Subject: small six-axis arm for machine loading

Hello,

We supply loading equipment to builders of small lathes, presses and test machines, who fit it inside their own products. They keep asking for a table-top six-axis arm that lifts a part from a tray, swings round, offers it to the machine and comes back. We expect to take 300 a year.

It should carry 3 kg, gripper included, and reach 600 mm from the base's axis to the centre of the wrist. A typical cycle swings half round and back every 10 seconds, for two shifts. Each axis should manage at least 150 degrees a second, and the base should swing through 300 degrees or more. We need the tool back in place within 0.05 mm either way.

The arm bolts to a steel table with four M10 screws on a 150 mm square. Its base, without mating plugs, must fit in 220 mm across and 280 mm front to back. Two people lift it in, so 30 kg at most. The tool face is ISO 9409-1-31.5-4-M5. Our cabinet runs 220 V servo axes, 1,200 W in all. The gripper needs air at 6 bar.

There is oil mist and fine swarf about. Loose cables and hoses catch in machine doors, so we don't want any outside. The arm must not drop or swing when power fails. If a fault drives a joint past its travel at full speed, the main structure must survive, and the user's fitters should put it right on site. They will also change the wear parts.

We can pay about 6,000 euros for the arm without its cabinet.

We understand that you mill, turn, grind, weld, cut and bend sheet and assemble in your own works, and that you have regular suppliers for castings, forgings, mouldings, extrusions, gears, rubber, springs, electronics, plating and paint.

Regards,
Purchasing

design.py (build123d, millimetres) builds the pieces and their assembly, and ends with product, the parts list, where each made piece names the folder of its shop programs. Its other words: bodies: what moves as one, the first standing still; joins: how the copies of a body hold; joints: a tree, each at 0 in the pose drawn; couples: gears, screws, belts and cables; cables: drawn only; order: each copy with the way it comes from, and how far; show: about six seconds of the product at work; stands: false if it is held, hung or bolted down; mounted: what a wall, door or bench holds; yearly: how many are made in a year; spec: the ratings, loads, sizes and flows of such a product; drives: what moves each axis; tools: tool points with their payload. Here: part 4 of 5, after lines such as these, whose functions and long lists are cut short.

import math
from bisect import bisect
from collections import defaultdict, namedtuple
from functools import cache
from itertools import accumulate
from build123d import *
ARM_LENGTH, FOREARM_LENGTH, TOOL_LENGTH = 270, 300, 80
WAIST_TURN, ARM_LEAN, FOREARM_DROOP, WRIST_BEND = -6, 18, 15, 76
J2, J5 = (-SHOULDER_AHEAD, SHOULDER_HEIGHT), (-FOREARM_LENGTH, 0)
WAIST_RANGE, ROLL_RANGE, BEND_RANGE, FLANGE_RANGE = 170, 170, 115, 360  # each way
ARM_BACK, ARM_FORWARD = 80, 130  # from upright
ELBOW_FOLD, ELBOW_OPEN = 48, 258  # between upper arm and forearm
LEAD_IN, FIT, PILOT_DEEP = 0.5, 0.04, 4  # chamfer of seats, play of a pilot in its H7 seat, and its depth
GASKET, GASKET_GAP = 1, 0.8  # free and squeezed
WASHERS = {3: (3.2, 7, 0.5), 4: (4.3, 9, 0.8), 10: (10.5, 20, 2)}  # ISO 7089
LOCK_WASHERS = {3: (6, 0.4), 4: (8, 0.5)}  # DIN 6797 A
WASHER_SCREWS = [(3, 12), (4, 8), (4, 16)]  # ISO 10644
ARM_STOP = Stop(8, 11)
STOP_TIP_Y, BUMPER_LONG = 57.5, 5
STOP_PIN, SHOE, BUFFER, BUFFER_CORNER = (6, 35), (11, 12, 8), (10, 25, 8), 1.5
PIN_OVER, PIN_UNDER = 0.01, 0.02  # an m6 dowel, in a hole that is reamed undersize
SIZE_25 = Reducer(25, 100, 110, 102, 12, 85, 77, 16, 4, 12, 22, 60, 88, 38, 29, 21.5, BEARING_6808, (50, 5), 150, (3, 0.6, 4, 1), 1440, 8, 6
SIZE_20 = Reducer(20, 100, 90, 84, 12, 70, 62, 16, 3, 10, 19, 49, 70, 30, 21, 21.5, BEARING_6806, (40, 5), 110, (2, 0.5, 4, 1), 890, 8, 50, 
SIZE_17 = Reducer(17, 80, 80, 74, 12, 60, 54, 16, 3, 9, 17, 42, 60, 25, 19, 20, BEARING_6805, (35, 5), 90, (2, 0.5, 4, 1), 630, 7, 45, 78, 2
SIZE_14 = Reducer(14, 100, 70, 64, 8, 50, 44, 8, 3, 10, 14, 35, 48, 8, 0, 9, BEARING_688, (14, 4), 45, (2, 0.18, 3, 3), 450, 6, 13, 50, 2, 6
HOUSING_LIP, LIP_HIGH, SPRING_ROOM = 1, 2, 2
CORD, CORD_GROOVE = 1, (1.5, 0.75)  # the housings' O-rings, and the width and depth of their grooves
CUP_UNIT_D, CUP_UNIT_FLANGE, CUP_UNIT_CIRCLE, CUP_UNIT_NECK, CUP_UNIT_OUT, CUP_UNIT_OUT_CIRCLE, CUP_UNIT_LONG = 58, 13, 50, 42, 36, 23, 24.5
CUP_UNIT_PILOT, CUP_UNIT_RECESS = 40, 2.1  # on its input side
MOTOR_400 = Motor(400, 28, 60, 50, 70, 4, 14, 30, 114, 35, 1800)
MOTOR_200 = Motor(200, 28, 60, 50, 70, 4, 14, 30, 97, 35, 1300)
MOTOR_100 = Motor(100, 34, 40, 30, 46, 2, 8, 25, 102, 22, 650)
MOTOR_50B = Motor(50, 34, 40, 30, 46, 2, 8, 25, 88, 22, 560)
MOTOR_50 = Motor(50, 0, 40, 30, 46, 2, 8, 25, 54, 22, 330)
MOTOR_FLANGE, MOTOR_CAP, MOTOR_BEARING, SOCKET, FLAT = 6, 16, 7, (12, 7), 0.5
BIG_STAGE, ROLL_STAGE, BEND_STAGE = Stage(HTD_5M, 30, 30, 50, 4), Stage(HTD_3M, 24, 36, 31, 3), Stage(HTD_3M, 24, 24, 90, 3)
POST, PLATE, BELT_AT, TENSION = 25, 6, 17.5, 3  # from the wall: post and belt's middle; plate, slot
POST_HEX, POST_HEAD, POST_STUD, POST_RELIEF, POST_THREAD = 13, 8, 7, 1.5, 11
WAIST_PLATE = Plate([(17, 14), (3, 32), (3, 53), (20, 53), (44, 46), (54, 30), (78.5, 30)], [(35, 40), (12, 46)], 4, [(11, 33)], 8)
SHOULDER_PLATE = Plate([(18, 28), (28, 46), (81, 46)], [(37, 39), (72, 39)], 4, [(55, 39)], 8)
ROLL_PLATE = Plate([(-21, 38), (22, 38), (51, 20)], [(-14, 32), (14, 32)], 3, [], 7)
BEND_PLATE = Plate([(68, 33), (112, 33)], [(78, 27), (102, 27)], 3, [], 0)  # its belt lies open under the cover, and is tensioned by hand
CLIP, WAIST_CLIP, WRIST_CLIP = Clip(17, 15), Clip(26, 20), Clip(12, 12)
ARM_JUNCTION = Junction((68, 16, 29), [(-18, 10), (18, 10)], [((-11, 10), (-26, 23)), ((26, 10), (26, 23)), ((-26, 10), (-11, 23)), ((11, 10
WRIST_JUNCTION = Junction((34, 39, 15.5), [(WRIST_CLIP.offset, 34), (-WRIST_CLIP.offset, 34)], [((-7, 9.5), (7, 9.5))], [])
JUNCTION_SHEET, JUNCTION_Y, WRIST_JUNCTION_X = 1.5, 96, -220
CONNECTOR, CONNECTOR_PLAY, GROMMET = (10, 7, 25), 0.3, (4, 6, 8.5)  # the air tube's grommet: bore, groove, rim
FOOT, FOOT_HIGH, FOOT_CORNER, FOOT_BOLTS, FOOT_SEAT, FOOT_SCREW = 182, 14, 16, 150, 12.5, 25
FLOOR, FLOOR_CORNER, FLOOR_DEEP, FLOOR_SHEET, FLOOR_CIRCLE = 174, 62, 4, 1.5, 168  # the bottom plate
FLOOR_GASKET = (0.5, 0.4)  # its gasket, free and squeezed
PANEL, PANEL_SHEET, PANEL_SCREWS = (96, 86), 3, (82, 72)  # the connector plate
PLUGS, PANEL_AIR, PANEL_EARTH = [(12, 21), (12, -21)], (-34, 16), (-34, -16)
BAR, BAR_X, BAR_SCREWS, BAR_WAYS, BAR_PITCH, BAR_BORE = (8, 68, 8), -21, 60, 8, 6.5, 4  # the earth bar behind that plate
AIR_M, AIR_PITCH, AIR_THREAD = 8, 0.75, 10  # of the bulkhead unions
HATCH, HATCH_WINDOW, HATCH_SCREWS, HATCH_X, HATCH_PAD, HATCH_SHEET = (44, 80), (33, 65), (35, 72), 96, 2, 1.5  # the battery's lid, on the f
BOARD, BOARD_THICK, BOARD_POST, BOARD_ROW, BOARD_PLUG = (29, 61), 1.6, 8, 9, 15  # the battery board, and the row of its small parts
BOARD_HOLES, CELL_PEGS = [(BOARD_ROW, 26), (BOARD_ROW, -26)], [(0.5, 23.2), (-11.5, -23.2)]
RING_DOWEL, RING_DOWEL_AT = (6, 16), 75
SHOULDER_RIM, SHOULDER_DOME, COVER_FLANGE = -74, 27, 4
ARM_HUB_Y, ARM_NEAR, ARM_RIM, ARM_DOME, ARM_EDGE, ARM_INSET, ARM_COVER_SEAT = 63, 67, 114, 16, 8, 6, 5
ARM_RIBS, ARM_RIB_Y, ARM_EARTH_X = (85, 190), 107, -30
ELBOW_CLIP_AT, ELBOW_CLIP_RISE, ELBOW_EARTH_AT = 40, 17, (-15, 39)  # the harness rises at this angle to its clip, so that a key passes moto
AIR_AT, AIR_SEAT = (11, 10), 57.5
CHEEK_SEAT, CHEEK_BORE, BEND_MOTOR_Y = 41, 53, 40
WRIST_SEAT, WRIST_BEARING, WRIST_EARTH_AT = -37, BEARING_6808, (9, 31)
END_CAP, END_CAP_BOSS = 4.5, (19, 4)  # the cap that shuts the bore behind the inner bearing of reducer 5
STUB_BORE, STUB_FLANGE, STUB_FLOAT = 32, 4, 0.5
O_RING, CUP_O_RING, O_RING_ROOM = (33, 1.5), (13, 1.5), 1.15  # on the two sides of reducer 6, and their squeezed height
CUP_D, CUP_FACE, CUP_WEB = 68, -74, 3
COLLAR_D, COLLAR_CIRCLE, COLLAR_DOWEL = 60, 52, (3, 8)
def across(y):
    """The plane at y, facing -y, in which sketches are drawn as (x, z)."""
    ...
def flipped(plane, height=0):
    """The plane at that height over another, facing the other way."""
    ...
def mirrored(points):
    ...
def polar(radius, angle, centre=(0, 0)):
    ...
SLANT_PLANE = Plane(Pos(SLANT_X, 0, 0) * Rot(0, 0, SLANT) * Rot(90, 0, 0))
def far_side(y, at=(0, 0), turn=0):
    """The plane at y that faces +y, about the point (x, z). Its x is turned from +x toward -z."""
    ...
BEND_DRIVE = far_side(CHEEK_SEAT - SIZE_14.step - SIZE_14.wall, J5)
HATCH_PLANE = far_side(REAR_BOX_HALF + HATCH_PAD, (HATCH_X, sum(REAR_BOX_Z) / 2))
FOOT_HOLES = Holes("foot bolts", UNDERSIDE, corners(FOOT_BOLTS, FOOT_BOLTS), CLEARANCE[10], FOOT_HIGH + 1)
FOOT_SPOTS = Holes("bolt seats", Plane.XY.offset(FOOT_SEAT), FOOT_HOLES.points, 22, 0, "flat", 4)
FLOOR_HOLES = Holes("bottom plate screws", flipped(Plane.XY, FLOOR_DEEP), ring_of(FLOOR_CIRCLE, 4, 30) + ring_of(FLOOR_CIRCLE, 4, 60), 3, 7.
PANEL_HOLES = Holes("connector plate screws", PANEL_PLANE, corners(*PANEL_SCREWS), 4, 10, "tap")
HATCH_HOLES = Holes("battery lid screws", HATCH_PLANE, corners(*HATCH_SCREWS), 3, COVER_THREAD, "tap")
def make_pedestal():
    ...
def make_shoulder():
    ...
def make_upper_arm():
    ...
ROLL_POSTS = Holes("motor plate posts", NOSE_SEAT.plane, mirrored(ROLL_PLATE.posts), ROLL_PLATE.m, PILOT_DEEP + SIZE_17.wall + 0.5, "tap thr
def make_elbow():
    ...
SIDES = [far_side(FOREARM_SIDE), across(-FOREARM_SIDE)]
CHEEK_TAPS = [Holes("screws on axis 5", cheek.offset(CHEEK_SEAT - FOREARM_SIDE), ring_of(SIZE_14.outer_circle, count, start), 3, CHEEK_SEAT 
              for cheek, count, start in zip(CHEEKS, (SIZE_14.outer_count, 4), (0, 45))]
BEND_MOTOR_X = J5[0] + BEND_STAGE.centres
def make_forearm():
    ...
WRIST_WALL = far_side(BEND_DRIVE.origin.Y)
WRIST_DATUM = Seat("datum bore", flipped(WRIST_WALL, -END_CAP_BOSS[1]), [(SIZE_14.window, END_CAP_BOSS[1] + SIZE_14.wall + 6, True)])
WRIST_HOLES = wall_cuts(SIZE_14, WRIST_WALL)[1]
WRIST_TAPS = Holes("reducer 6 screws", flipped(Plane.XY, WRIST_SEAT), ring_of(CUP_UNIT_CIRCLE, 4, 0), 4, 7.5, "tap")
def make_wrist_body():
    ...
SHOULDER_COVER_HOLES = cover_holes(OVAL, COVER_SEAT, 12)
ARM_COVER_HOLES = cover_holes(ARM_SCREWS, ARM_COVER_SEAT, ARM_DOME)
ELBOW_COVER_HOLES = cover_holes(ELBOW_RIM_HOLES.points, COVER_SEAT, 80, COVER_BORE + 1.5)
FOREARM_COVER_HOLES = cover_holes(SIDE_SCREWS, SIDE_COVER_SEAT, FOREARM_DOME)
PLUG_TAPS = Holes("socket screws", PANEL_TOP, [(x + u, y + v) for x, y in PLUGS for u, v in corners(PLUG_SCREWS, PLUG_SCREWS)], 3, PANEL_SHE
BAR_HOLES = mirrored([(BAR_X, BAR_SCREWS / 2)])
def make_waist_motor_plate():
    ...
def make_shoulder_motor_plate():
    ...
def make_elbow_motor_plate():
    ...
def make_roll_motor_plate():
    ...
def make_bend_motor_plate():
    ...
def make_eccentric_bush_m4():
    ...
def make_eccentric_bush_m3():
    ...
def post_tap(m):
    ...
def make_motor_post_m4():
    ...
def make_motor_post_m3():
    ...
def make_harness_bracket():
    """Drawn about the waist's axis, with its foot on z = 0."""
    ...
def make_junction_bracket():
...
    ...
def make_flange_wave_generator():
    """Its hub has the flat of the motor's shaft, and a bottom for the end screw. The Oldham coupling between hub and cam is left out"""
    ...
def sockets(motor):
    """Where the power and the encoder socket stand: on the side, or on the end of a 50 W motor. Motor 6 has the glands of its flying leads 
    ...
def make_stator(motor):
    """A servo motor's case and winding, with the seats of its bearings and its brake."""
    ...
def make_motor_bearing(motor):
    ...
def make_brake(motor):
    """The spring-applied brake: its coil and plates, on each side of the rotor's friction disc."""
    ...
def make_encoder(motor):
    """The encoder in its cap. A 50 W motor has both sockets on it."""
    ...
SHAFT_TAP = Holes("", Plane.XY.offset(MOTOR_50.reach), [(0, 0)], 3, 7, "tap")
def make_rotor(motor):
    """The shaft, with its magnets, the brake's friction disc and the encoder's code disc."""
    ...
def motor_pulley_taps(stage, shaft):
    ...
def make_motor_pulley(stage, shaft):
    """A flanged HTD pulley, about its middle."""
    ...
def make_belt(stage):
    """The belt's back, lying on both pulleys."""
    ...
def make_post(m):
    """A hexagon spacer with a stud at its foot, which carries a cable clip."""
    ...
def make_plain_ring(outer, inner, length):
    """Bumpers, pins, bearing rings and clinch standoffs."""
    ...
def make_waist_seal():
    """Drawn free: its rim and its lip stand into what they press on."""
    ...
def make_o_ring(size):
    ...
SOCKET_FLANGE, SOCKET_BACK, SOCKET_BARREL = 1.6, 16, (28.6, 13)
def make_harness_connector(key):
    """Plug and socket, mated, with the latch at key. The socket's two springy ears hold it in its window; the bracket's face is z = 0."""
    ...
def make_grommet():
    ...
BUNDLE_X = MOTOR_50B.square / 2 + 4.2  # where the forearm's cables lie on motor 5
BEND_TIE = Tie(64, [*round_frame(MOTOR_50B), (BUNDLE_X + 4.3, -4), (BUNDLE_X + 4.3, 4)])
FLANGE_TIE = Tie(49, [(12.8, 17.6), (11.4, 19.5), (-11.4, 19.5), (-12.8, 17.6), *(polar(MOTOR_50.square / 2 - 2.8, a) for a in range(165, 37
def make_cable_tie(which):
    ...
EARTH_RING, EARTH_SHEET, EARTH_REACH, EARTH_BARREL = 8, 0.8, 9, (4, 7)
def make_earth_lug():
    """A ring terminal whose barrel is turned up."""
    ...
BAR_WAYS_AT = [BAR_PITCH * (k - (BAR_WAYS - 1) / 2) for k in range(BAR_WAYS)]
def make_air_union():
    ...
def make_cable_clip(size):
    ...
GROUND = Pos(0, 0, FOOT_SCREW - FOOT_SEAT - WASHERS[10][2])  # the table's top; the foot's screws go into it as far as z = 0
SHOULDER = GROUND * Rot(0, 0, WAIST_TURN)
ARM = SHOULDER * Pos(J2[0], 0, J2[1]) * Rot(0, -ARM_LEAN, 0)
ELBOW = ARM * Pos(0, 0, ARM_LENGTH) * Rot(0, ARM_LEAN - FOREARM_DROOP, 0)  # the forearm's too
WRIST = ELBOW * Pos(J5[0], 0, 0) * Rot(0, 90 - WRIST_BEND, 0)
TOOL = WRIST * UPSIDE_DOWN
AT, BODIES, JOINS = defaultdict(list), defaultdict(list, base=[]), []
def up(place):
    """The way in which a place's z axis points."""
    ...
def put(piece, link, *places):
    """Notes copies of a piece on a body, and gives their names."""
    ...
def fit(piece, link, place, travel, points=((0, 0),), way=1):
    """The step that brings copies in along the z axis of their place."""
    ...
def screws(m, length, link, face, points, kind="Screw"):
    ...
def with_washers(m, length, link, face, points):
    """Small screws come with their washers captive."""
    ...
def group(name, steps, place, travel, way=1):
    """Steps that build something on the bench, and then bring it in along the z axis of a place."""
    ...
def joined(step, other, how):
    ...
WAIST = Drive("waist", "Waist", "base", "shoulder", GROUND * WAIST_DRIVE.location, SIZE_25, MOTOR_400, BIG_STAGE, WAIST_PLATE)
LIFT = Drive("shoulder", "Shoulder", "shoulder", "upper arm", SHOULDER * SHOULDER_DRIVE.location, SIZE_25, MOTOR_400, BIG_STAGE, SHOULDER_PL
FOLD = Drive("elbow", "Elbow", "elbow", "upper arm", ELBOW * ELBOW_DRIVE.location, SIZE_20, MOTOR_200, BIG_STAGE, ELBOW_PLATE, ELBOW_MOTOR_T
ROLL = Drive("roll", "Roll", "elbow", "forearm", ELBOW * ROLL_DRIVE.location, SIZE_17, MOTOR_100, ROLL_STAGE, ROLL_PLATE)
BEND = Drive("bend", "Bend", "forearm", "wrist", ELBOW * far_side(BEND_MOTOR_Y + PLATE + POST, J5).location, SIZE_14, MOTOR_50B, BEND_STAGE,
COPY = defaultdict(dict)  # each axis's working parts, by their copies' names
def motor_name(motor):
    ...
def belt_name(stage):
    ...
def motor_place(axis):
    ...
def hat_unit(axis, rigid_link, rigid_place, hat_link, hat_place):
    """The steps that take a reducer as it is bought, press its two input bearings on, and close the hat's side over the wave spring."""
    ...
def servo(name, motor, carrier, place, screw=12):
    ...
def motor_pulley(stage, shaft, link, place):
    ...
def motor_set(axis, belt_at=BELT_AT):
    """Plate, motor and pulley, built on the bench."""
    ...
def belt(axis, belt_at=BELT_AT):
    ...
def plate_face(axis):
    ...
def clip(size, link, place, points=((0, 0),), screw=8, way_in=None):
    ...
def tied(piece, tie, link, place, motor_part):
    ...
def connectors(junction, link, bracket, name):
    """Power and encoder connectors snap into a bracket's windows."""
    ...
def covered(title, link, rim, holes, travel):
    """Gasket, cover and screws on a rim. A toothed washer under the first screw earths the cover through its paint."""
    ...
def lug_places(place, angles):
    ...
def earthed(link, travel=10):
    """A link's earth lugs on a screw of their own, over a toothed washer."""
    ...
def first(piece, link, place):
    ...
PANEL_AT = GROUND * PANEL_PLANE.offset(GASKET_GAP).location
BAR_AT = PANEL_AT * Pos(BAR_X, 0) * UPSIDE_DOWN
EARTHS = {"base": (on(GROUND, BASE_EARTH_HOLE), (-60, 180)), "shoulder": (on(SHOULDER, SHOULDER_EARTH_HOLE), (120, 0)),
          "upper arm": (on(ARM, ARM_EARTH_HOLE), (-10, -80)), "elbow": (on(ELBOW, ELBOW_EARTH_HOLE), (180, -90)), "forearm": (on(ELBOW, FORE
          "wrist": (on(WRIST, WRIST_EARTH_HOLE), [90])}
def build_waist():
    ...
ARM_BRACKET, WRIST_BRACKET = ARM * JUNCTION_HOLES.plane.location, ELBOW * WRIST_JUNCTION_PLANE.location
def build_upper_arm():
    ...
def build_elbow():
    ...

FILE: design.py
def build_wrist():
    unit, parts = SIZE_14, COPY["bend"]
    inner, cheek, stub = WRIST * WRIST_WALL.offset(unit.wall).location, ELBOW * far_side(CHEEK_SEAT, J5).location, ELBOW * far_side(-CHEEK_SEAT, J5).location
    cap = joined(fit("End cap", "wrist", WRIST * flipped(WRIST_DATUM.plane).location, 60, way=-1), "Wrist body-1", "press")
    steps = group("wrist body", [first("Wrist body", "wrist", WRIST), cap], ROLL.drive, 110)
    reducer = hat_unit(BEND, "wrist", inner, "forearm", cheek * Pos(0, 0, -unit.step))
    pulley = motor_pulley(BEND_STAGE, unit.shaft, "bend input", cheek * Pos(0, 0, BEND_BELT_Y - CHEEK_SEAT))
    parts["large"], = pulley[0]["put"]
    steps += [*group("bend reducer", [*reducer, *pulley], cheek, 35),
              screws(3, unit.outer_screw, "forearm", cheek * Pos(0, 0, unit.ring + unit.cap), CHEEK_TAPS[0].points),
              screws(3, unit.inner_screw, "wrist", WRIST * flipped(WRIST_WALL).location, WRIST_HOLES.points) | {"travel": 80}]
    bearing = stub * Pos(0, 0, STUB_SHOULDER)
    rings = put("Bearing inner ring", "forearm", bearing) + put("Bearing outer ring", "wrist", bearing)
    JOINS.append([rings[1], "Wrist body-1", "press"])
    lined = [first("Wrist stub", "forearm", stub), joined(fit("Wrist liner", "forearm", stub, 25, way=-1), "Wrist stub-1", "press")]
    steps += [{"put": rings, "from": [-v for v in up(stub)], "travel": 30}, *group("wrist stub", lined, stub, 30, -1),
              screws(3, 10, "forearm", stub * Pos(0, 0, -STUB_FLANGE) * UPSIDE_DOWN, STUB_HOLES.points)]
    belt_at, foot = BEND_MOTOR_Y + PLATE + POST - BEND_BELT_Y, WRIST_BRACKET * Pos(0, 0, JUNCTION_SHEET)
    return steps + [*group("bend motor", motor_set(BEND, belt_at), BEND.drive, 120), belt(BEND, belt_at),
                    *with_washers(3, 12, "forearm", BEND.drive * Pos(0, 0, -POST), mirrored(BEND_PLATE.posts)),
                    tied("Cable tie", BEND_TIE, "forearm", motor_place(BEND), parts["stator"]), *earthed("forearm"), fit("Wrist bracket", "forearm", WRIST_BRACKET, 20),
                    screws(4, 10, "forearm", foot, WRIST_JUNCTION.screws[1:]), *clip(WRIST_CLIP, "forearm", foot, WRIST_JUNCTION.screws[:1], 10),
                    *connectors(WRIST_JUNCTION, "forearm", WRIST_BRACKET, "Wrist bracket-1"), *earthed("wrist", travel=100)]


def build_flange():
    """The flying leads of motor 6 are tied to it on the bench, and drawn out through the stub by a cord as the drive goes in."""
    plate, parts = TOOL * Pos(0, 0, -WRIST_SEAT), COPY["flange"]
    unit, output = plate * Pos(0, 0, PLATE), TOOL * Pos(0, 0, -OUTPUT_Z)
    drive = [first("Flange motor plate", "wrist", plate), *servo("flange", MOTOR_50, "wrist", plate, 10), fit("O-ring", "wrist", unit * Pos(0, 0, CUP_UNIT_RECESS - O_RING_ROOM / 2), 5),
             tied("Wrist cable tie", FLANGE_TIE, "wrist", plate, f"Encoder {motor_name(MOTOR_50)}-1")]
    parts["rigid"], = put("Flange reducer housing", "wrist", unit)
    parts["flex"], = put("Flange reducer output", "flange", unit)
    parts["cam"], = put("Flange wave generator", "flange rotor", unit)
    drive += [{"put": [parts["rigid"], parts["flex"], parts["cam"]], "from": up(unit), "travel": 30}, screws(3, 8, "flange rotor", unit * Pos(0, 0, SHAFT_END + 2.5), [(0, 0)])]
    cup = [first("Output cup", "flange", output), fit("Cup O-ring", "flange", output * Pos(0, 0, O_RING_ROOM / 2), 8, way=-1),
           joined(fit("Flange dowel", "flange", output * Pos(0, 0, CUP_TOP - LEAD_IN - COLLAR_DOWEL[1]), 12, CUP_HOLES[2].points), "Output cup-1", "press")]
    return [*group("flange drive", drive, plate, 100), screws(4, 25, "wrist", unit * Pos(0, 0, CUP_UNIT_FLANGE), WRIST_TAPS.points),
            *group("output cup", cup, output, 10), screws(4, 10, "flange", output * Pos(0, 0, CUP_WEB), CUP_HOLES[0].points, "Sunk screw"),
            fit("Tool flange", "flange", output, 10), screws(3, 8, "flange", output * Pos(0, 0, CUP_TOP), FLANGE_HOLES[0].points, "Sunk screw")]


FLOOR_AT = GROUND * Pos(0, 0, FLOOR_DEEP - FLOOR_GASKET[1] - FLOOR_SHEET)
HATCH_AT = GROUND * HATCH_PLANE.offset(GASKET_GAP).location
BOARD_PLACE = HATCH_AT * Pos(0, 0, HATCH_SHEET - BOARD_POST) * UPSIDE_DOWN
GASKET_UNDER = Pos(0, 0, -(GASKET + GASKET_GAP) / 2)


def locked(face, points, length, kind):
    """Earth screws of the connector plate, on toothed washers."""
    return [fit("Lock washer M4", "base", face, 3, points), screws(4, length, "base", face * Pos(0, 0, LOCK_WASHERS[4][1]), points, kind)]


def close_up():
    outside, flanges = (PANEL_AT * Pos(0, 0, PANEL_SHEET + more) for more in (0, GASKET_GAP))
    panel = [first("Connector plate", "base", PANEL_AT), fit("Socket gasket", "base", flanges * GASKET_UNDER, 5, PLUGS),
             *(fit(f"{kind} socket", "base", flanges, 25, [at]) for kind, at in zip(("Power", "Encoder"), PLUGS)),
             screws(3, 8, "base", flanges * Pos(0, 0, SOCKET_FLANGE), PLUG_TAPS.points, "Button screw"),  # low heads, which the plugs' bayonet rings pass
             fit("Air union", "base", outside, 20, [PANEL_AIR]), fit("Air nut", "base", PANEL_AT * Pos(*PANEL_AIR) * UPSIDE_DOWN, 12),
             fit("Earth bar", "base", BAR_AT, 10), *locked(BAR_AT * Pos(-BAR_X, 0, BAR[2]), BAR_HOLES, 12, "Screw"),
             *locked(outside, [PANEL_EARTH], 8, "Washer screw")]  # the outside terminal, for the earth strap to the table
    lid = [first("Battery lid", "base", HATCH_AT), joined(fit("Board post", "base", BOARD_PLACE * Pos(0, 0, -BOARD_POST), 12, BOARD_HOLES, -1), "Battery lid-1", "press"),
           fit("Battery board", "base", BOARD_PLACE, 10), screws(3, 8, "base", BOARD_PLACE * Pos(0, 0, BOARD_THICK), BOARD_HOLES)]
    return [fit("Connector gasket", "base", PANEL_AT * GASKET_UNDER, 10), *group("connector plate", panel, PANEL_AT, 30), screws(4, 12, "base", outside, PANEL_HOLES.points),
            fit("Battery gasket", "base", HATCH_AT * GASKET_UNDER, 10), *group("battery lid", lid, HATCH_AT, 40),
            screws(3, 8, "base", HATCH_AT * Pos(0, 0, HATCH_SHEET), HATCH_HOLES.points, "Button screw"),
            fit("Bottom gasket", "base", GROUND * Pos(0, 0, FLOOR_DEEP - sum(FLOOR_GASKET) / 2), 30, way=-1),
            fit("Bottom plate", "base", FLOOR_AT, 30, way=-1), screws(3, 8, "base", FLOOR_AT * UPSIDE_DOWN, FLOOR_HOLES.points, "Button screw"),
            *covered("Shoulder", "shoulder", SHOULDER * across(SHOULDER_RIM).location, SHOULDER_COVER_HOLES, 40),
            *covered("Arm", "upper arm", ARM * far_side(ARM_RIM, turn=180).location, ARM_COVER_HOLES, 20),
            *covered("Elbow", "elbow", ELBOW * SLANT_PLANE.location, ELBOW_COVER_HOLES, 120),
            *(step for side in SIDES for step in covered("Forearm", "forearm", ELBOW * side.location, FOREARM_COVER_HOLES, 25)),
            *(step | {"path": [[0, 0, 40], [0, 100 * side, 0]]} for side in (1, -1) for step in with_washers(10, FOOT_SCREW, "base", GROUND * FOOT_SPOTS.plane.location, FOOT_HOLES.points[side < 0::2]))]


ORDER = [*build_waist(), *build_upper_arm(), *build_elbow(), *build_wrist(), *build_flange(), *close_up()]


# ======== The harness. A way is a list of corners, each (body, point).
# Every lead is clipped or tied on both sides of each joint that it passes, so that no plug takes the twist.

BEND_RADIUS = 3.2  # in cable diameters
CLIP_Y, CROWN_Y, CLIP_RUN, HUB_RUN = ARM_RIB_Y + CLIP.bore / 2 + 1, ARM_RIM + 4.5, 14, 45
LOOP = (SHOULDER_PLATE.anchors[0][1] + CLIP.offset, POST + CLIP.bore / 2 + 1)  # beside motor 2, through the clip on its plate
JOG = (polar(ELBOW_CLIP_AT + 16, 180 - ELBOW_CLIP_RISE), (-79, 0))  # from the elbow's clip back to axis 4
SIDE_WAY = (BEND_MOTOR_X + BUNDLE_X, -58.5)  # round motor 5


def way(link, place, *points):
    return [(link, (place * Pos(p)).position) for p in points]


TRUNK = [*way("base", GROUND, (0, 0, 0)),
         *way("shoulder", SHOULDER, (0, 0, 230)), *way("shoulder", plate_face(LIFT), (104, *LOOP), (2, *LOOP), (0, 0, LOOP[1])),
         *way("upper arm", ARM, (0, CROWN_Y, 0), (0, CROWN_Y, HUB_RUN), (0, CLIP_Y, ARM_RIBS[0] - CLIP_RUN), (0, CLIP_Y, ARM_RIBS[1] + CLIP_RUN), (0, CROWN_Y, ARM_LENGTH - HUB_RUN + 12), (0, CROWN_Y, ARM_LENGTH)),
         *way("elbow", ELBOW, (0, 0, 0), *((x, 0, z) for x, z in JOG)),
         *way("forearm", ELBOW, (SIDE_WAY[0], 0, 0), (*SIDE_WAY, 0), (J5[0], SIDE_WAY[1], 0))]
IN_SHOULDER, IN_ARM, IN_ELBOW, IN_FOREARM = 1, 6, 10, 12  # the corners before the clips, and before axis 4


@cache
def lane(x, y):
    """The trunk's corners, but for its ends, for the cable that rises through the waist at (x, y)."""
    offset, out = Vector(x, y), []
    for (_, a), (link, b), (_, c) in zip(TRUNK, TRUNK[1:], TRUNK[2:]):
        before, after = (b - a).normalized(), (c - b).normalized()
        mitre = (before + after).normalized()
        out.append((link, b + offset - before * (offset.dot(mitre) / before.dot(mitre))))
        offset = offset - mitre * (2 * offset.dot(mitre))
    return out


def spot(at, corner, run):
    """Where a cable leaves or joins its lane, so far past a corner."""
    (_, a), (link, b) = lane(*at)[corner:corner + 2]
    return [(link, a + (b - a).normalized() * run)]


def cable(d, finish, corners):
    """A cable along a way, with its corners rounded."""
    runs = [(b - a).normalized() for (_, a), (_, b) in zip(corners, corners[1:])]
    through = [(*corners[0], runs[0])]
    for (link, at), before, after in zip(corners[1:], runs, runs[1:]):
        reach = max(BEND_RADIUS * d * math.tan(math.radians(before.get_angle(after)) / 2), 3)
        through += [(link, at - before * reach, before), (link, at + after * reach, after)]
    return {"d": d, "finish": finish, "through": [[link, [round(v, 2) for v in at], [round(v, 4) for v in run]] for link, at, run in [*through, (*corners[-1], runs[-1])]]}


def plug(link, place, motor, k, side, lead):
    """The last straight into a motor's power (0) or encoder (1) socket, from one side."""
    return way(link, place, *(sockets(motor)[k] + Vector(side) * (SOCKET[0] / 2 + more) for more in (lead, 0)))


def lug(name, k, lead):
    """The last straight into a link's first or second earth lug."""
    return way(name, lug_places(*EARTHS[name])[k], *((EARTH_REACH, 0, EARTH_BARREL[1] + more) for more in (lead, 0)))


def bar_way(k):
    """The first straight out of a way of the earth bar."""
    return way("base", PANEL_AT, *((BAR_X + x, BAR_WAYS_AT[k], -BAR[2] / 2) for x in (0, BAR[0] / 2 + 8.5)))


def service_loop(y, hook, entry):
    """A lead's slack for axis 5: a hook round that axis under the forearm's cover, to the corner where it turns into the stub. Its points are from the axis."""
    return way("forearm", ELBOW * Pos(J5[0], y, 0), *((x, 0, z) for x, z in (*hook, entry)))


def from_panel(at, back=SOCKET_BACK - GASKET_GAP):
    """The first straight from a point of the connector plate."""
    return way("base", PANEL_AT, *((*at, PANEL_SHEET - back - more) for more in (0, 14)))


def riser(k, at, corners=0):
    """From the power (0) or encoder (1) socket up a lane, and along so many of its corners."""
    start = from_panel((PLUGS[k][0] + at[1], PLUGS[k][1] + at[0]))
    return start + way("base", GROUND, (*at, start[0][1].Z - GROUND.position.Z)) + lane(*at)[:corners]


def into(link, bracket, slot, side, lead=7):
    """The last straight into one end of a connector in a bracket's window."""
    return way(link, bracket * Rot(90, 0, 0), *((*slot, side * (CONNECTOR[2] / 2 + more)) for more in (lead, 0)))


def parted(corners, slot):
    """A way, parted at its connector in the upper arm: from the lane at each clip it fans out to the connector's end."""
    cut, ends = [link for link, _ in corners].index("upper arm") + 3, []
    for (_, corner), rib, side in zip(corners[cut - 1:], ARM_RIBS, (-1, 1)):
        at = (ARM.inverse() * Pos(corner)).position
        ends.append(way("upper arm", ARM, (at.X, at.Y, rib - side * 8)) + into("upper arm", ARM_BRACKET, slot, side))
    return corners[:cut] + ends[0], ends[1][::-1] + corners[cut:]


GLAND_Z = WRIST_SEAT + MOTOR_50.length + 5
# Each motor's power way, then its encoder's.
WAYS = [
    [from_panel((PLUGS[k][0] - 3, PLUGS[k][1] - 9)) + way("base", GROUND, *points) + plug("base", motor_place(WAIST), MOTOR_400, k, (-1, 0, 0), 26)
     for k, points in enumerate(([(60, -18, 66), (16, -33.5, 36)], [(72, -25, 29), (50, -48, 24), (10, -48, 13)]))],
    [riser(k, at) + way("shoulder", SHOULDER, *points) + way("shoulder", motor_place(LIFT), *tied_run) + plug("shoulder", motor_place(LIFT), MOTOR_400, k, (1, 0, 0), lead)
     for k, (at, points, tied_run, lead) in enumerate((((2.8, -9.2), [(4, -9, 221)], [(24, 32.7, -40)], 18),
                                                       ((-6.5, -8), [(-6, -6, 206), (-32, -21, 246)], [(29.3, 33.2, -48), (29.3, 33.2, -68), (26, 34, -89)], 16)))],
    [riser(k, at, IN_ELBOW + 1) + spot(at, IN_ELBOW, run) + way("elbow", ELBOW, *points) + plug("elbow", motor_place(FOLD), MOTOR_200, k, (-1, 0, 0), lead)
     for k, (at, run, points, lead) in enumerate((((5.6, 0), 60, [(-60, 13, -13), (-39, -6, -37)], 29), ((0, -5.6), 50, [(-66, 1, -3), (-27, -22, -30), (-3, -41, -34)], 28)))],
    [riser(k, at, IN_ELBOW + 1) + spot(at, IN_ELBOW, run) + way("elbow", ELBOW, *points) + plug("elbow", motor_place(ROLL), MOTOR_100, k, side, lead)
     for k, (at, run, points, side, lead) in enumerate((((3, 5.6), 58, [(-52, -20, 27), (-31, -30, 26)], (0, 0, 1), 5),
                                                        ((-3, 5.6), 58, [(-45, -5, 41), (-21, -7, 38)], (-1, 0, 0), 10)))],
    [riser(k, (x, -1.8), IN_FOREARM + 2) + plug("forearm", motor_place(BEND), MOTOR_50B, k, (1, 0, 0), 16.5) for k, x in enumerate((1.8, -1.8))],
    [riser(k, (x, 1.8), IN_FOREARM + 2) + spot((x, 1.8), IN_FOREARM + 1, 27) + into("forearm", WRIST_BRACKET, WRIST_JUNCTION.slots[0][k], 1, 25) for k, x in enumerate((1.8, -1.8))],
]
# The flying leads of motor 6: from their plugs through the forearm's clip, round the hook, through the stub's liner, and under the tie on the motor.
# Between clip and tie each is 150 mm long or more, and 80 would reach at either end of the range.
HOOK = [(33, 0), (15, 26), (-9, 29), (-27, 15), (-29, -5)]
FLYING_LEADS = [into("forearm", WRIST_BRACKET, WRIST_JUNCTION.slots[0][k], -1, 4)[::-1] + way("forearm", ELBOW, (-246, y, z)) + service_loop(y, HOOK, entry)
                + way("wrist", WRIST, (x, -17.5, rise), (x, -17.5, GLAND_Z), (x, -SOCKET[0] / 2, GLAND_Z))
                for k, (x, y, z, entry, rise) in enumerate(((10.5, -61.5, -2, (7, -4), -0.3), (-10.5, -57.8, 2, (-1, -3), 0.3)))]
POWER_D, ENCODER_D, AIR_D, WIRE_D = (5.5, 5.5, 4.5, 3.5, 3.5, 3.5), 3.5, 4, 2.5
AIR_LANE, EARTH_LANES = (-5.6, 0), ((4, -4.3), (-4, -4.3))
AIR_WAY = (from_panel(PANEL_AIR, AIR_THREAD) + way("base", GROUND, (64, -36, 81), (34, -36, 34), (8, -16, 32), (*AIR_LANE, 30)) + lane(*AIR_LANE)[:IN_ELBOW + 1]
           + spot(AIR_LANE, IN_ELBOW, 57) + way("elbow", ELBOW, (-40, -2, 45), (-14, 0, 37), (*AIR_AT, 32), (*AIR_AT, AIR_SEAT - AIR_THREAD)))
AIR_BELOW, AIR_ABOVE = parted(AIR_WAY, ARM_JUNCTION.air[0])  # one length, through the bracket's hole
# The earth runs from link to link, in two lanes by turns: each wire starts at a link's second lug, passes its clip and the next link's, and ends at that link's first lug.
(ODD, EVEN), EARTH_PIN = EARTH_LANES, (PLUGS[0][0] - 4, PLUGS[0][1] + 9)
EARTH_WAYS = [
    from_panel(EARTH_PIN)[:1] + way("base", PANEL_AT, (*EARTH_PIN, -34), (-8.5, EARTH_PIN[1], -34)) + bar_way(7)[::-1],
    bar_way(6) + lug("base", 0, 22),
    lug("base", 1, 8)[::-1] + way("base", GROUND, (60, -16, 72), (*ODD, 89)) + lane(*ODD)[:IN_SHOULDER + 1] + spot(ODD, IN_SHOULDER, 72)
    + way("shoulder", SHOULDER, (49, -37, 305), (51, -16, 282)) + lug("shoulder", 0, 4),
    lug("shoulder", 1, 8)[::-1] + way("shoulder", SHOULDER, (37, -8, 260), (34, -18, 274)) + spot(EVEN, IN_SHOULDER, 37) + lane(*EVEN)[IN_SHOULDER + 1:IN_ARM + 1]
    + spot(EVEN, IN_ARM, 25) + way("upper arm", ARM, (-22, 130, 106)) + lug("upper arm", 0, 5),
    lug("upper arm", 1, 8)[::-1] + way("upper arm", ARM, (-27, 125, 105), (-29, 119, 115), (-37, 106, 137), (-31, 104, 159)) + spot(ODD, IN_ARM, 112) + lane(*ODD)[IN_ARM + 1:IN_ELBOW + 1]
    + spot(ODD, IN_ELBOW, 42) + way("elbow", ELBOW, (-54, 11, 10), (-46, 8, 33)) + lug("elbow", 0, 9),
    lug("elbow", 1, 8)[::-1] + way("elbow", ELBOW, (-24, 6, 18)) + spot(EVEN, IN_ELBOW, 28) + lane(*EVEN)[IN_ELBOW + 1:IN_FOREARM + 1] + spot(EVEN, IN_FOREARM, 7)
    + way("forearm", ELBOW, (-177, 4, -5), (-188, -13, -11), (-187, -24, -6.5), (-189, -38, -15)) + lug("forearm", 0, 16),
    lug("forearm", 1, 16)[::-1] + way("forearm", ELBOW, (-235, -59, 0), (-248, -55, -2)) + service_loop(-54.5, [*HOOK[:3], (-22, 19), (-21, 5)], (-1, 7)) + way("wrist", WRIST, (2, -24, 13)) + lug("wrist", 0, 4),
]
BATTERY_WAY = (from_panel((PLUGS[1][0] + 8, PLUGS[1][1] - 8)) + way("base", GROUND, (60, 26, 30), (42, 30, 70), (66, 24, 86))  # a loop, so the lid can be laid aside
               + way("base", BOARD_PLACE, *((BOARD_ROW, BOARD_PLUG, BOARD_THICK + z) for z in (19, 7))))

# Rails, all from the control cabinet, which is left out. It holds the mains breaker, and each drive's overload and short-circuit trip.
# Its stop button, guard and enabling switch cut the six drives and drop the brakes.
#   Motor phases: six 220 V servo drives; power socket, 18 pins. Rated current, and the drive's limit, which is the reducer's peak torque:
#     motors 1 and 2, 2.8 and 4.6 A (0.5 mm2); motor 3, 1.5 and 2.6 A (0.3 mm2); motor 4, 1.0 and 1.5 A, motors 5 and 6, 0.6 and 1.5 A (0.2 mm2).
#   Brakes: 24 V, 1.5 A in all, from each drive's brake output; power socket, 10 pins; two cores in the power cables of motors 1 to 5.
#   Earth: the power socket's one contact of size 16 takes one green and yellow wire of 16 AWG (1.3 mm2) to the earth bar, which is screwed to the connector plate. One contact is spare.
#     From the bar a wire of 1.5 mm2 goes to the pedestal and on through each joint to a screw on each link: 0.03 ohm to the wrist.
#     The bar's other six ways take the earth cores of the six power cables, one each. The plate has an earth screw outside as well.
#   Encoders: 5 V, 0.15 A each, and an RS-485 pair to each drive's encoder input; encoder socket, 24 pins; one screened cable each.
#   Turn counters: 3.6 V, 0.3 mA, from the cell on the battery board, joined to each encoder cable at the socket.
#   Air for the tool: 6 bar, from the union on the connector plate to the one on the elbow. Its valve is outside the robot.
CABLES = [cable(d, finish, part) for motor, (ways, power_d) in enumerate(zip(WAYS, POWER_D))
          for k, (corners, d, finish) in enumerate(zip(ways, (power_d, ENCODER_D), ("orange rubber", "grey rubber")))
          for part in ([corners] if motor < 2 else [*parted(corners, ARM_JUNCTION.slots[motor - 2][k]), *[FLYING_LEADS[k]] * (motor == 5)])]
CABLES += [cable(AIR_D, "blue plastic", AIR_BELOW[:-1] + AIR_ABOVE[1:]), *(cable(WIRE_D, "green rubber", earth) for earth in EARTH_WAYS), cable(WIRE_D, "red rubber", BATTERY_WAY)]


# ======== What each piece is

def made(material, finish, *names):
    return {name: {"folder": name.lower().replace(" ", "_"), "material": material, "finish": finish} for name in names}


def bought(what, grams, material, finish, **more):
    return {"bought": what, "grams": round(grams, 2), "material": material, "finish": finish, **more}


PIECES = {
    **made("aluminium A356", "white paint", "Pedestal", "Shoulder", "Upper arm", "Elbow", "Forearm", "Wrist body", "Shoulder cover", "Arm cover", "Elbow cover", "Forearm cover"),
    **made("aluminium 6061-T6", "black anodised", "Waist ring"),
    **made("aluminium 6061-T6", "aluminium", *(f"{name} motor plate" for name in ("Waist", "Shoulder", "Elbow", "Roll", "Bend", "Flange"))),
    **made("aluminium 6061-T6", "anodised aluminium", "Pulley 25", "Pulley 20", "Pulley 17"),
    **made("acetal (POM)", "white plastic", "Cable tube 25", "Cable tube 20", "Cable tube 17", "Wrist liner"),
    **made("aluminium 6061-T6", "aluminium", *(f"{side} bearing housing {size}" for side in ("Pulley", "Hat") for size in (25, 20, 17)), "Hat bearing cover 14"),
    **made("free-cutting steel 11SMnPb30", "blackened steel", "Eccentric bush M4", "Eccentric bush M3", "Motor post M4", "Motor post M3"),
    **made("structural steel S355", "zinc steel", "Waist stop", "Stop shoe"),
    **made("TPU", "black plastic", "Elbow buffer"),
    **made("structural steel S355", "white paint", "Arm stop"),
    **made("steel C45", "blackened steel", "Wrist stub"),
    **made("stainless steel 303", "stainless steel", "Output cup", "Tool flange"),
    **made("steel DC01", "zinc steel", "Bottom plate", "Connector plate", "Battery lid", "Harness bracket", "Junction bracket", "Wrist bracket"),
    **made("rubber NBR", "light grey rubber", *(f"{name} gasket" for name in ("Shoulder", "Arm", "Elbow", "Forearm", "Connector", "Battery", "Bottom"))),
    **made("FR4", "green plastic", "Battery board"),
    "Motor pulley 5M": bought("flanged timing pulley HTD 5M, 30 teeth, bore 14", 45, "aluminium", "aluminium", threads=threads(*motor_pulley_taps(BIG_STAGE, MOTOR_400.shaft))),
    "Motor pulley 3M": bought("flanged timing pulley HTD 3M, 24 teeth, bore 8", 8, "aluminium", "aluminium", threads=threads(*motor_pulley_taps(BEND_STAGE, MOTOR_100.shaft))),
    **{belt_name(s): bought(f"timing belt HTD {belt_name(s)[5:]}, {s.belt.width} wide, glass cord", s.belt.pitch * 1.6, "rubber", "black rubber") for s in (BIG_STAGE, ROLL_STAGE, BEND_STAGE)},
    "Post M4": bought(f"hexagon spacer M4 x {POST}, male and female", 7, "steel", "zinc steel", threads=[thread(4, (0, 0, 0), (0, 0, -6), True), thread(4, (0, 0, POST), (0, 0, POST - 12))]),
    "Bearing inner ring": bought("ball bearing 6808-2RS, 40 x 52 x 7", 12, "steel", "steel"),
    "Bearing outer ring": bought("ball bearing 6808-2RS, 40 x 52 x 7", 21, "steel", "steel"),
    "Waist seal": bought("rotary shaft lip seal 110 x 120 x 7, NBR", 15, "rubber NBR", "black rubber"),
    **{name: {"bought": "ORING {}x{}".format(*size)} for name, size in (("O-ring", O_RING), ("Cup O-ring", CUP_O_RING))},
    **{name: {"bought": "ISO2338 {}x{}".format(*size)} for name, size in (("Ring dowel", RING_DOWEL), ("Flange dowel", COLLAR_DOWEL))},
    f"Stop pin {STOP_PIN[0]}": bought("hardened dowel pin ISO 8734 A, {} m6 x {}".format(*STOP_PIN), 7.8, "bearing steel 100Cr6", "steel"),
    f"Stop bumper {ARM_STOP.pin}": bought(f"polyurethane bumper sleeve {ARM_STOP.pin} x {ARM_STOP.bumper} x {BUMPER_LONG}", 0.3, "TPU", "white plastic"),
    "End cap": bought(f"sealing end cap {SIZE_14.window} x {END_CAP}, 0.6 of NBR on a steel cup", 0.8, "rubber NBR", "black rubber"),
    "Board post": {"bought": f"STANDOFF M3x{BOARD_POST}"},
    "Power socket": bought("power inlet for the cable from the control cabinet: flange connector MIL-DTL-26482 18-30, keyed, 600 V, 29 contacts of 7.5 A and an earth contact of size 16", 30, "aluminium", "nickel"),
    "Encoder socket": bought("signal socket for the cable from the control cabinet: flange connector MIL-DTL-26482 18-32, with another key", 30, "aluminium", "nickel"),

    "Socket gasket": bought("flange gasket for a connector of shell 18", 0.5, "rubber CR", "black rubber"),
    "Power connector": bought("wire-to-wire plug and panel socket, 6 pins at 3 mm, latching, 600 V 5 A", 3, "PA6", "black plastic"),
    "Encoder connector": bought("wire-to-wire plug and panel socket, 8 pins at 2 mm, latching", 2.5, "PA6", "white plastic"),
    "Grommet": bought("rubber grommet, 4 mm bore, for a 6 mm hole in 1.5 mm sheet", 0.2, "rubber", "black rubber"),
    **{name: bought(f"cable tie 3.6 x {long}, heat stabilised", long / 250, "PA6", "black plastic") for name, long in (("Cable tie", 200), ("Shoulder cable tie", 300), ("Wrist cable tie", 140))},
    "Earth bar": bought(f"brass earth terminal bar {BAR[0]} x {BAR[2]}, {BAR_WAYS} ways for 0.2 to 4 mm2 in ferrules", 32, "brass", "brass"),
    "Earth lug": bought("crimp ring terminal for the earth wire, M4, 1.5 mm2, angled", 0.9, "copper", "tin"),
    **{f"Lock washer M{m}": bought(f"toothed lock washer DIN 6797 A {WASHERS[m][0]}", 0.0017 * m ** 3, "spring steel", "zinc steel") for m in LOCK_WASHERS},
    **{f"Washer screw M{m}x{long}": bought(f"socket cap screw M{m} x {long} with captive plain washer, ISO 10644", 0.006 * m * m * (long + 3.5 * m), "steel", "zinc steel",
                                          threads=[thread(m, (0, 0, 0), (0, 0, WASHERS[m][2] - long), True)]) for m, long in WASHER_SCREWS},
    "Air union": bought(f"push-in bulkhead union for 4 mm air tube, M{AIR_M} x {AIR_PITCH}", 9, "brass", "dark grey plastic", threads=[thread(AIR_M, (0, 0, 0), (0, 0, -AIR_THREAD), True, AIR_PITCH)]),
    "Air nut": {"bought": f"ISO4035 M{AIR_M}x{AIR_PITCH}", "finish": "zinc steel"},
    **{f"Cable clip {size.bore}": bought(f"P-clip cable clamp, {size.bore} mm, 10 wide", size.bore / 3, "steel", "zinc steel") for size in (CLIP, WAIST_CLIP, WRIST_CLIP)},
}
# A reducer or motor is bought whole; its mass is shared out among the parts that are drawn
for unit in (SIZE_25, SIZE_20, SIZE_17, SIZE_14):
    what = f"strain wave reducer, open hat type without end covers, size {unit.size}, {unit.ratio}:1, with sealed crossed roller bearing and {'hollow' if unit.bore else 'solid'} input shaft"
    volumes = {part: make(unit).volume for part, make in (("Flexspline", make_flexspline), ("Outer race", make_outer_race), ("Inner race", make_inner_race),
                                                         ("Circular spline", make_circular_spline), ("Wave generator", make_wave_generator))}
    for part, volume in volumes.items():
        PIECES[f"{part} {unit.size}"] = bought(what, 0.998 * unit.grams * volume / sum(volumes.values()), "steel", "steel")
    for part, share in (("Input bearing", 0.65), ("Input inner ring", 0.35)):
        PIECES[f"{part} {unit.size}"] = bought("ball bearing {}-2Z, {} x {} x {}".format(*unit.bearing), share * unit.bearing.grams, "steel", "steel")
    PIECES[f"Circular spline {unit.size}"]["threads"] = threads(rigid_ring_taps(unit))
    PIECES[f"Joint seal {unit.size}"] = bought(what, 0.002 * unit.grams, "rubber NBR", "black rubber")
    PIECES[f"Input seal {unit.size}"] = bought("rotary shaft lip seal {} x {} x {} with garter spring, FKM".format(unit.shaft, *unit.seal), unit.shaft / 5, "rubber FKM", "black rubber")
    PIECES[f"Wave spring {unit.size}"] = bought(f"bearing preload wave spring for a {unit.bearing.outer} mm bore, {unit.preload} N at {SPRING_ROOM} mm", unit.bearing.outer / 45, "spring steel", "steel", flexible=True)
    for side, housing in [("Hat", hat_housing), ("Pulley", pulley_housing)][:1 + bool(unit.bore)]:
        PIECES[f"{side} O-ring {unit.size}"] = {"bought": f"ORING {housing(unit).cord}x{CORD}"}
for plate, carrier, holes in ((WAIST_PLATE, "Waist ring", RING_POSTS), (ROLL_PLATE, "Elbow", ROLL_POSTS)):
    PIECES[f"Motor post M{plate.m}"]["threads"] = [thread(plate.m, (0, 0, -POST_RELIEF), (0, 0, -POST_STUD), True), *threads(post_tap(plate.m))]
    PIECES[carrier]["threads"] = threads(holes)
for part, grams, tapped in (("reducer housing", 230, []), ("reducer output", 80, threads(CUP_UNIT_TAPS)), ("wave generator", 40, [])):
    PIECES[f"Flange {part}"] = bought("strain wave reducer, compact cup type, size 14, 80:1, with sealed crossed roller bearing and Oldham coupling", grams, "steel", "steel", threads=tapped)
for motor in (MOTOR_400, MOTOR_200, MOTOR_100, MOTOR_50B, MOTOR_50):
    what = f"AC servo motor 220 V {motor.watts} W, 3000 rpm, {motor.square} mm frame, 23-bit absolute encoder" + (", 24 V holding brake, shaft with two flats" if motor.brake else ", shaft seal, shaft with one flat, flexing-grade flying leads with plugs")
    PIECES[f"Stator {motor_name(motor)}"] = bought(what, (0.58 if motor.brake else 0.72) * motor.grams, "steel", "black paint")
    PIECES[f"Rotor {motor_name(motor)}"] = bought(what, 0.2 * motor.grams, "steel", "steel", threads=[] if motor.brake else threads(SHAFT_TAP))
    PIECES[f"Motor bearing {motor_name(motor)}"] = bought(what, 0.02 * motor.grams, "steel", "steel")
    PIECES[f"Encoder {motor_name(motor)}"] = bought(what, 0.04 * motor.grams, "PBT-GF30", "red plastic")
    if motor.brake:
        PIECES[f"Brake {motor_name(motor)}"] = bought(what, 0.14 * motor.grams, "steel", "blackened steel")
STANDARDS = {"Screw": "ISO4762", "Set screw": "ISO4026", "Sunk screw": "ISO10642", "Button screw": "ISO7380", "Washer": "ISO7089"}
PIECES |= {name: {"bought": f"{STANDARDS[name.rpartition(' ')[0]]} {name.rpartition(' ')[2]}", "finish": "zinc steel"} for name in AT if name not in PIECES}


# ======== How it moves

def hinge(name, on, moves, place, limits=None, way=1):
    return {"name": name, "type": "hinge", "on": on, "moves": moves, "at": list(place.position), "axis": [way * v for v in up(place)], **({"range": limits} if limits else {})}


ELBOW_ANGLE = 90 + ARM_LEAN - FOREARM_DROOP
JOINTS = [hinge("waist", "base", "shoulder", WAIST.drive, [-WAIST_RANGE - WAIST_TURN, WAIST_RANGE - WAIST_TURN]),
          hinge("shoulder", "shoulder", "upper arm", LIFT.drive, [-ARM_BACK - ARM_LEAN, ARM_FORWARD - ARM_LEAN], -1),
          hinge("elbow", "upper arm", "elbow", FOLD.drive, [ELBOW_ANGLE - ELBOW_OPEN, ELBOW_ANGLE - ELBOW_FOLD], -1),
          hinge("roll", "elbow", "forearm", ROLL.drive, [-ROLL_RANGE, ROLL_RANGE]),
          hinge("bend", "forearm", "wrist", ELBOW * BEND_DRIVE.location, [-BEND_RANGE - WRIST_BEND, BEND_RANGE - WRIST_BEND], -1),
          hinge("flange", "wrist", "flange", TOOL * Pos(0, 0, -OUTPUT_Z), [-FLANGE_RANGE, FLANGE_RANGE]),
          hinge("flange rotor", "wrist", "flange rotor", TOOL * Pos(0, 0, -WRIST_SEAT))]
COUPLES = [{"follows": "flange rotor", "drive": "flange", "ratio": -80, "between": [COPY["flange"]["cam"], COPY["flange"]["flex"]], "unit": True}]
# Turns of the wave generator for one of the joint. Axis 3 carries its own motor; on axis 5 the rigid ring is the output.
for axis, way, ratio in ((WAIST, 1, -100), (LIFT, -1, -100), (FOLD, -1, 100), (ROLL, 1, -80), (BEND, -1, 101)):
    parts, shaft, rotor = COPY[axis.name], f"{axis.name} input", f"{axis.name} rotor"
    JOINTS += [hinge(shaft, axis.carrier, shaft, axis.drive, way=way), hinge(rotor, axis.carrier, rotor, motor_place(axis), way=way)]
    COUPLES += [{"follows": shaft, "drive": axis.name, "ratio": ratio, "between": [parts["cam"], parts["rigid" if ratio > 0 else "flex"]], "unit": True},
                {"follows": rotor, "drive": shaft, "between": [parts["small"], parts["large"]], "belt": parts["belt"]}]
# Rated and peak torque are the reducers'; the drives limit the motors' current to them. Axes 4 and 6 reach their speed at 4,500 and 3,000 rpm.
DRIVES = [{"joint": name, "by": [COPY[name]["stator"], COPY[name]["rotor"]], "rated": rated, "peak": peak, "speed": speed, "brake": name != "flange"}
          for name, rated, peak, speed in (("waist", 67, 157, 180), ("shoulder", 67, 157, 180), ("elbow", 40, 82, 180), ("roll", 22, 43, 225), ("bend", 7.8, 28, 180), ("flange", 7.8, 23, 225))]


if __name__ == "__main__":
    assembly = Compound(children=[
        *[at * make_waist_ring() for at in AT["Waist ring"]],  # Waist ring
        *[at * make_waist_seal() for at in AT["Waist seal"]],  # Waist seal
        *[at * make_waist_stop() for at in AT["Waist stop"]],  # Waist stop
        *[at * make_plain_ring(RING_DOWEL[0], 0, RING_DOWEL[1]) for at in AT["Ring dowel"]],  # Ring dowel
        *[at * make_post(4) for at in AT["Post M4"]],  # Post M4
        *[at * make_motor_post_m4() for at in AT["Motor post M4"]],  # Motor post M4
        *[at * make_shoulder() for at in AT["Shoulder"]],  # Shoulder
        *[at * make_cable_tube_25() for at in AT["Cable tube 25"]],  # Cable tube 25
        *[at * make_circular_spline(SIZE_25) for at in AT["Circular spline 25"]],  # Circular spline 25
        *[at * make_inner_race(SIZE_25) for at in AT["Inner race 25"]],  # Inner race 25
        *[at * make_bearing_ring(SIZE_25.bearing, False) for at in AT["Input bearing 25"]],  # Input bearing 25
        *[at * make_bearing_ring(SIZE_25.bearing, True) for at in AT["Input inner ring 25"]],  # Input inner ring 25
        *[at * make_pulley_bearing_housing_25() for at in AT["Pulley bearing housing 25"]],  # Pulley bearing housing 25
        *[at * make_hat_bearing_housing_25() for at in AT["Hat bearing housing 25"]],  # Hat bearing housing 25
        *[at * make_input_seal(SIZE_25) for at in AT["Input seal 25"]],  # Input seal 25
        *[at * make_wave_spring(SIZE_25) for at in AT["Wave spring 25"]],  # Wave spring 25
        *[at * make_o_ring((hat_housing(SIZE_25).cord, CORD)) for at in AT["Hat O-ring 25"]],  # Hat O-ring 25
        *[at * make_o_ring((pulley_housing(SIZE_25).cord, CORD)) for at in AT["Pulley O-ring 25"]],  # Pulley O-ring 25
        *[at * make_flexspline(SIZE_25) for at in AT["Flexspline 25"]],  # Flexspline 25
        *[at * make_outer_race(SIZE_25) for at in AT["Outer race 25"]],  # Outer race 25
        *[at * make_joint_seal(SIZE_25) for at in AT["Joint seal 25"]],  # Joint seal 25
        *[at * make_wave_generator(SIZE_25) for at in AT["Wave generator 25"]],  # Wave generator 25
        *[at * make_pulley_25() for at in AT["Pulley 25"]],  # Pulley 25
        *[at * make_harness_bracket() for at in AT["Harness bracket"]],  # Harness bracket
        *[at * make_cable_clip(WAIST_CLIP) for at in AT["Cable clip 26"]],  # Cable clip 26
        *[at * make_pedestal() for at in AT["Pedestal"]],  # Pedestal
        *[at * make_waist_motor_plate() for at in AT["Waist motor plate"]],  # Waist motor plate
        *[at * make_eccentric_bush_m4() for at in AT["Eccentric bush M4"]],  # Eccentric bush M4
        *[at * make_stator(MOTOR_400) for at in AT["Stator 400 W"]],  # Stator 400 W
        *[at * make_rotor(MOTOR_400) for at in AT["Rotor 400 W"]],  # Rotor 400 W
        *[at * make_motor_bearing(MOTOR_400) for at in AT["Motor bearing 400 W"]],  # Motor bearing 400 W
        *[at * make_encoder(MOTOR_400) for at in AT["Encoder 400 W"]],  # Encoder 400 W
        *[at * make_brake(MOTOR_400) for at in AT["Brake 400 W"]],  # Brake 400 W
        *[at * make_motor_pulley(BIG_STAGE, MOTOR_400.shaft) for at in AT["Motor pulley 5M"]],  # Motor pulley 5M
        *[at * make_belt(BIG_STAGE) for at in AT["Belt 250-5M"]],  # Belt 250-5M
        *[at * make_upper_arm() for at in AT["Upper arm"]],  # Upper arm
        *[at * make_plain_ring(STOP_PIN[0] + PIN_OVER, 0, STOP_PIN[1]) for at in AT["Stop pin 6"]],  # Stop pin 6
        *[at * make_stop_shoe() for at in AT["Stop shoe"]],  # Stop shoe
        *[at * make_arm_stop() for at in AT["Arm stop"]],  # Arm stop
        *[at * make_plain_ring(ARM_STOP.bumper, ARM_STOP.pin - 0.3, BUMPER_LONG) for at in AT["Stop bumper 8"]],  # Stop bumper 8
        *[at * make_cable_tube_20() for at in AT["Cable tube 20"]],  # Cable tube 20
        *[at * make_circular_spline(SIZE_20) for at in AT["Circular spline 20"]],  # Circular spline 20
        *[at * make_inner_race(SIZE_20) for at in AT["Inner race 20"]],  # Inner race 20
        *[at * make_bearing_ring(SIZE_20.bearing, False) for at in AT["Input bearing 20"]],  # Input bearing 20
        *[at * make_bearing_ring(SIZE_20.bearing, True) for at in AT["Input inner ring 20"]],  # Input inner ring 20
        *[at * make_pulley_bearing_housing_20() for at in AT["Pulley bearing housing 20"]],  # Pulley bearing housing 20
        *[at * make_hat_bearing_housing_20() for at in AT["Hat bearing housing 20"]],  # Hat bearing housing 20
        *[at * make_input_seal(SIZE_20) for at in AT["Input seal 20"]],  # Input seal 20
        *[at * make_wave_spring(SIZE_20) for at in AT["Wave spring 20"]],  # Wave spring 20
        *[at * make_o_ring((hat_housing(SIZE_20).cord, CORD)) for at in AT["Hat O-ring 20"]],  # Hat O-ring 20
        *[at * make_o_ring((pulley_housing(SIZE_20).cord, CORD)) for at in AT["Pulley O-ring 20"]],  # Pulley O-ring 20
        *[at * make_flexspline(SIZE_20) for at in AT["Flexspline 20"]],  # Flexspline 20
        *[at * make_outer_race(SIZE_20) for at in AT["Outer race 20"]],  # Outer race 20
        *[at * make_joint_seal(SIZE_20) for at in AT["Joint seal 20"]],  # Joint seal 20
        *[at * make_wave_generator(SIZE_20) for at in AT["Wave generator 20"]],  # Wave generator 20
        *[at * make_pulley_20() for at in AT["Pulley 20"]],  # Pulley 20
        *[at * make_junction_bracket() for at in AT["Junction bracket"]],  # Junction bracket
        *[at * make_harness_connector(0) for at in AT["Power connector"]],  # Power connector
        *[at * make_harness_connector(2) for at in AT["Encoder connector"]],  # Encoder connector
        *[at * make_grommet() for at in AT["Grommet"]],  # Grommet
        *[at * make_lock_washer(4) for at in AT["Lock washer M4"]],  # Lock washer M4
        *[at * make_earth_lug() for at in AT["Earth lug"]],  # Earth lug
        *[at * make_cable_clip(CLIP) for at in AT["Cable clip 17"]],  # Cable clip 17
        *[at * make_shoulder_motor_plate() for at in AT["Shoulder motor plate"]],  # Shoulder motor plate
        *[at * make_forearm() for at in AT["Forearm"]],  # Forearm
        *[at * make_cable_tube_17() for at in AT["Cable tube 17"]],  # Cable tube 17
        *[at * make_circular_spline(SIZE_17) for at in AT["Circular spline 17"]],  # Circular spline 17
        *[at * make_inner_race(SIZE_17) for at in AT["Inner race 17"]],  # Inner race 17
        *[at * make_bearing_ring(SIZE_17.bearing, False) for at in AT["Input bearing 17"]],  # Input bearing 17
        *[at * make_bearing_ring(SIZE_17.bearing, True) for at in AT["Input inner ring 17"]],  # Input inner ring 17
        *[at * make_pulley_bearing_housing_17() for at in AT["Pulley bearing housing 17"]],  # Pulley bearing housing 17
        *[at * make_hat_bearing_housing_17() for at in AT["Hat bearing housing 17"]],  # Hat bearing housing 17
        *[at * make_input_seal(SIZE_17) for at in AT["Input seal 17"]],  # Input seal 17
        *[at * make_wave_spring(SIZE_17) for at in AT["Wave spring 17"]],  # Wave spring 17
        *[at * make_o_ring((hat_housing(SIZE_17).cord, CORD)) for at in AT["Hat O-ring 17"]],  # Hat O-ring 17
        *[at * make_o_ring((pulley_housing(SIZE_17).cord, CORD)) for at in AT["Pulley O-ring 17"]],  # Pulley O-ring 17
        *[at * make_flexspline(SIZE_17) for at in AT["Flexspline 17"]],  # Flexspline 17
        *[at * make_outer_race(SIZE_17) for at in AT["Outer race 17"]],  # Outer race 17
        *[at * make_joint_seal(SIZE_17) for at in AT["Joint seal 17"]],  # Joint seal 17
        *[at * make_wave_generator(SIZE_17) for at in AT["Wave generator 17"]],  # Wave generator 17
        *[at * make_pulley_17() for at in AT["Pulley 17"]],  # Pulley 17
        *[at * make_elbow() for at in AT["Elbow"]],  # Elbow
        *[at * make_elbow_buffer() for at in AT["Elbow buffer"]],  # Elbow buffer
        *[at * make_motor_post_m3() for at in AT["Motor post M3"]],  # Motor post M3
        *[at * make_roll_motor_plate() for at in AT["Roll motor plate"]],  # Roll motor plate
        *[at * make_eccentric_bush_m3() for at in AT["Eccentric bush M3"]],  # Eccentric bush M3
        *[at * make_stator(MOTOR_100) for at in AT["Stator 100 W"]],  # Stator 100 W
        *[at * make_rotor(MOTOR_100) for at in AT["Rotor 100 W"]],  # Rotor 100 W
        *[at * make_motor_bearing(MOTOR_100) for at in AT["Motor bearing 100 W"]],  # Motor bearing 100 W
        *[at * make_encoder(MOTOR_100) for at in AT["Encoder 100 W"]],  # Encoder 100 W
        *[at * make_brake(MOTOR_100) for at in AT["Brake 100 W"]],  # Brake 100 W
        *[at * make_motor_pulley(BEND_STAGE, MOTOR_100.shaft) for at in AT["Motor pulley 3M"]],  # Motor pulley 3M
        *[at * make_belt(ROLL_STAGE) for at in AT["Belt 153-3M"]],  # Belt 153-3M
        *[at * make_elbow_motor_plate() for at in AT["Elbow motor plate"]],  # Elbow motor plate
        *[at * make_stator(MOTOR_200) for at in AT["Stator 200 W"]],  # Stator 200 W
        *[at * make_rotor(MOTOR_200) for at in AT["Rotor 200 W"]],  # Rotor 200 W
        *[at * make_motor_bearing(MOTOR_200) for at in AT["Motor bearing 200 W"]],  # Motor bearing 200 W
        *[at * make_encoder(MOTOR_200) for at in AT["Encoder 200 W"]],  # Encoder 200 W
        *[at * make_brake(MOTOR_200) for at in AT["Brake 200 W"]],  # Brake 200 W
        *[at * make_air_union() for at in AT["Air union"]],  # Air union
        *[at * make_wrist_body() for at in AT["Wrist body"]],  # Wrist body
        *[at * make_circular_spline(SIZE_14) for at in AT["Circular spline 14"]],  # Circular spline 14
        *[at * make_inner_race(SIZE_14) for at in AT["Inner race 14"]],  # Inner race 14
        *[at * make_bearing_ring(SIZE_14.bearing, False) for at in AT["Input bearing 14"]],  # Input bearing 14
        *[at * make_bearing_ring(SIZE_14.bearing, True) for at in AT["Input inner ring 14"]],  # Input inner ring 14
        *[at * make_hat_bearing_cover_14() for at in AT["Hat bearing cover 14"]],  # Hat bearing cover 14
        *[at * make_input_seal(SIZE_14) for at in AT["Input seal 14"]],  # Input seal 14
        *[at * make_wave_spring(SIZE_14) for at in AT["Wave spring 14"]],  # Wave spring 14
        *[at * make_o_ring((hat_housing(SIZE_14).cord, CORD)) for at in AT["Hat O-ring 14"]],  # Hat O-ring 14
        *[at * make_end_cap() for at in AT["End cap"]],  # End cap
        *[at * make_flexspline(SIZE_14) for at in AT["Flexspline 14"]],  # Flexspline 14
        *[at * make_outer_race(SIZE_14) for at in AT["Outer race 14"]],  # Outer race 14
        *[at * make_joint_seal(SIZE_14) for at in AT["Joint seal 14"]],  # Joint seal 14
        *[at * make_wave_generator(SIZE_14) for at in AT["Wave generator 14"]],  # Wave generator 14
        *[at * make_bearing_ring(WRIST_BEARING, True) for at in AT["Bearing inner ring"]],  # Bearing inner ring
        *[at * make_bearing_ring(WRIST_BEARING, False) for at in AT["Bearing outer ring"]],  # Bearing outer ring
        *[at * make_wrist_stub() for at in AT["Wrist stub"]],  # Wrist stub
        *[at * make_wrist_liner() for at in AT["Wrist liner"]],  # Wrist liner
        *[at * make_bend_motor_plate() for at in AT["Bend motor plate"]],  # Bend motor plate
        *[at * make_stator(MOTOR_50B) for at in AT["Stator 50 W"]],  # Stator 50 W
        *[at * make_rotor(MOTOR_50B) for at in AT["Rotor 50 W"]],  # Rotor 50 W
        *[at * make_motor_bearing(MOTOR_50B) for at in AT["Motor bearing 50 W"]],  # Motor bearing 50 W
        *[at * make_encoder(MOTOR_50B) for at in AT["Encoder 50 W"]],  # Encoder 50 W
        *[at * make_brake(MOTOR_50B) for at in AT["Brake 50 W"]],  # Brake 50 W
        *[at * make_belt(BEND_STAGE) for at in AT["Belt 252-3M"]],  # Belt 252-3M
        *[at * make_cable_clip(WRIST_CLIP) for at in AT["Cable clip 12"]],  # Cable clip 12
        *[at * make_cable_tie(0) for at in AT["Cable tie"]],  # Cable tie
        *[at * make_cable_tie(1) for at in AT["Shoulder cable tie"]],  # Shoulder cable tie
        *[at * make_cable_tie(2) for at in AT["Wrist cable tie"]],  # Wrist cable tie
        *[at * make_wrist_bracket() for at in AT["Wrist bracket"]],  # Wrist bracket
        *[at * make_flange_motor_plate() for at in AT["Flange motor plate"]],  # Flange motor plate
        *[at * make_stator(MOTOR_50) for at in AT["Stator 50 W short"]],  # Stator 50 W short
        *[at * make_rotor(MOTOR_50) for at in AT["Rotor 50 W short"]],  # Rotor 50 W short
        *[at * make_motor_bearing(MOTOR_50) for at in AT["Motor bearing 50 W short"]],  # Motor bearing 50 W short
        *[at * make_encoder(MOTOR_50) for at in AT["Encoder 50 W short"]],  # Encoder 50 W short
        *[at * make_o_ring(O_RING) for at in AT["O-ring"]],  # O-ring
        *[at * make_flange_reducer_housing() for at in AT["Flange reducer housing"]],  # Flange reducer housing
        *[at * make_flange_reducer_output() for at in AT["Flange reducer output"]],  # Flange reducer output
        *[at * make_flange_wave_generator() for at in AT["Flange wave generator"]],  # Flange wave generator
        *[at * make_output_cup() for at in AT["Output cup"]],  # Output cup
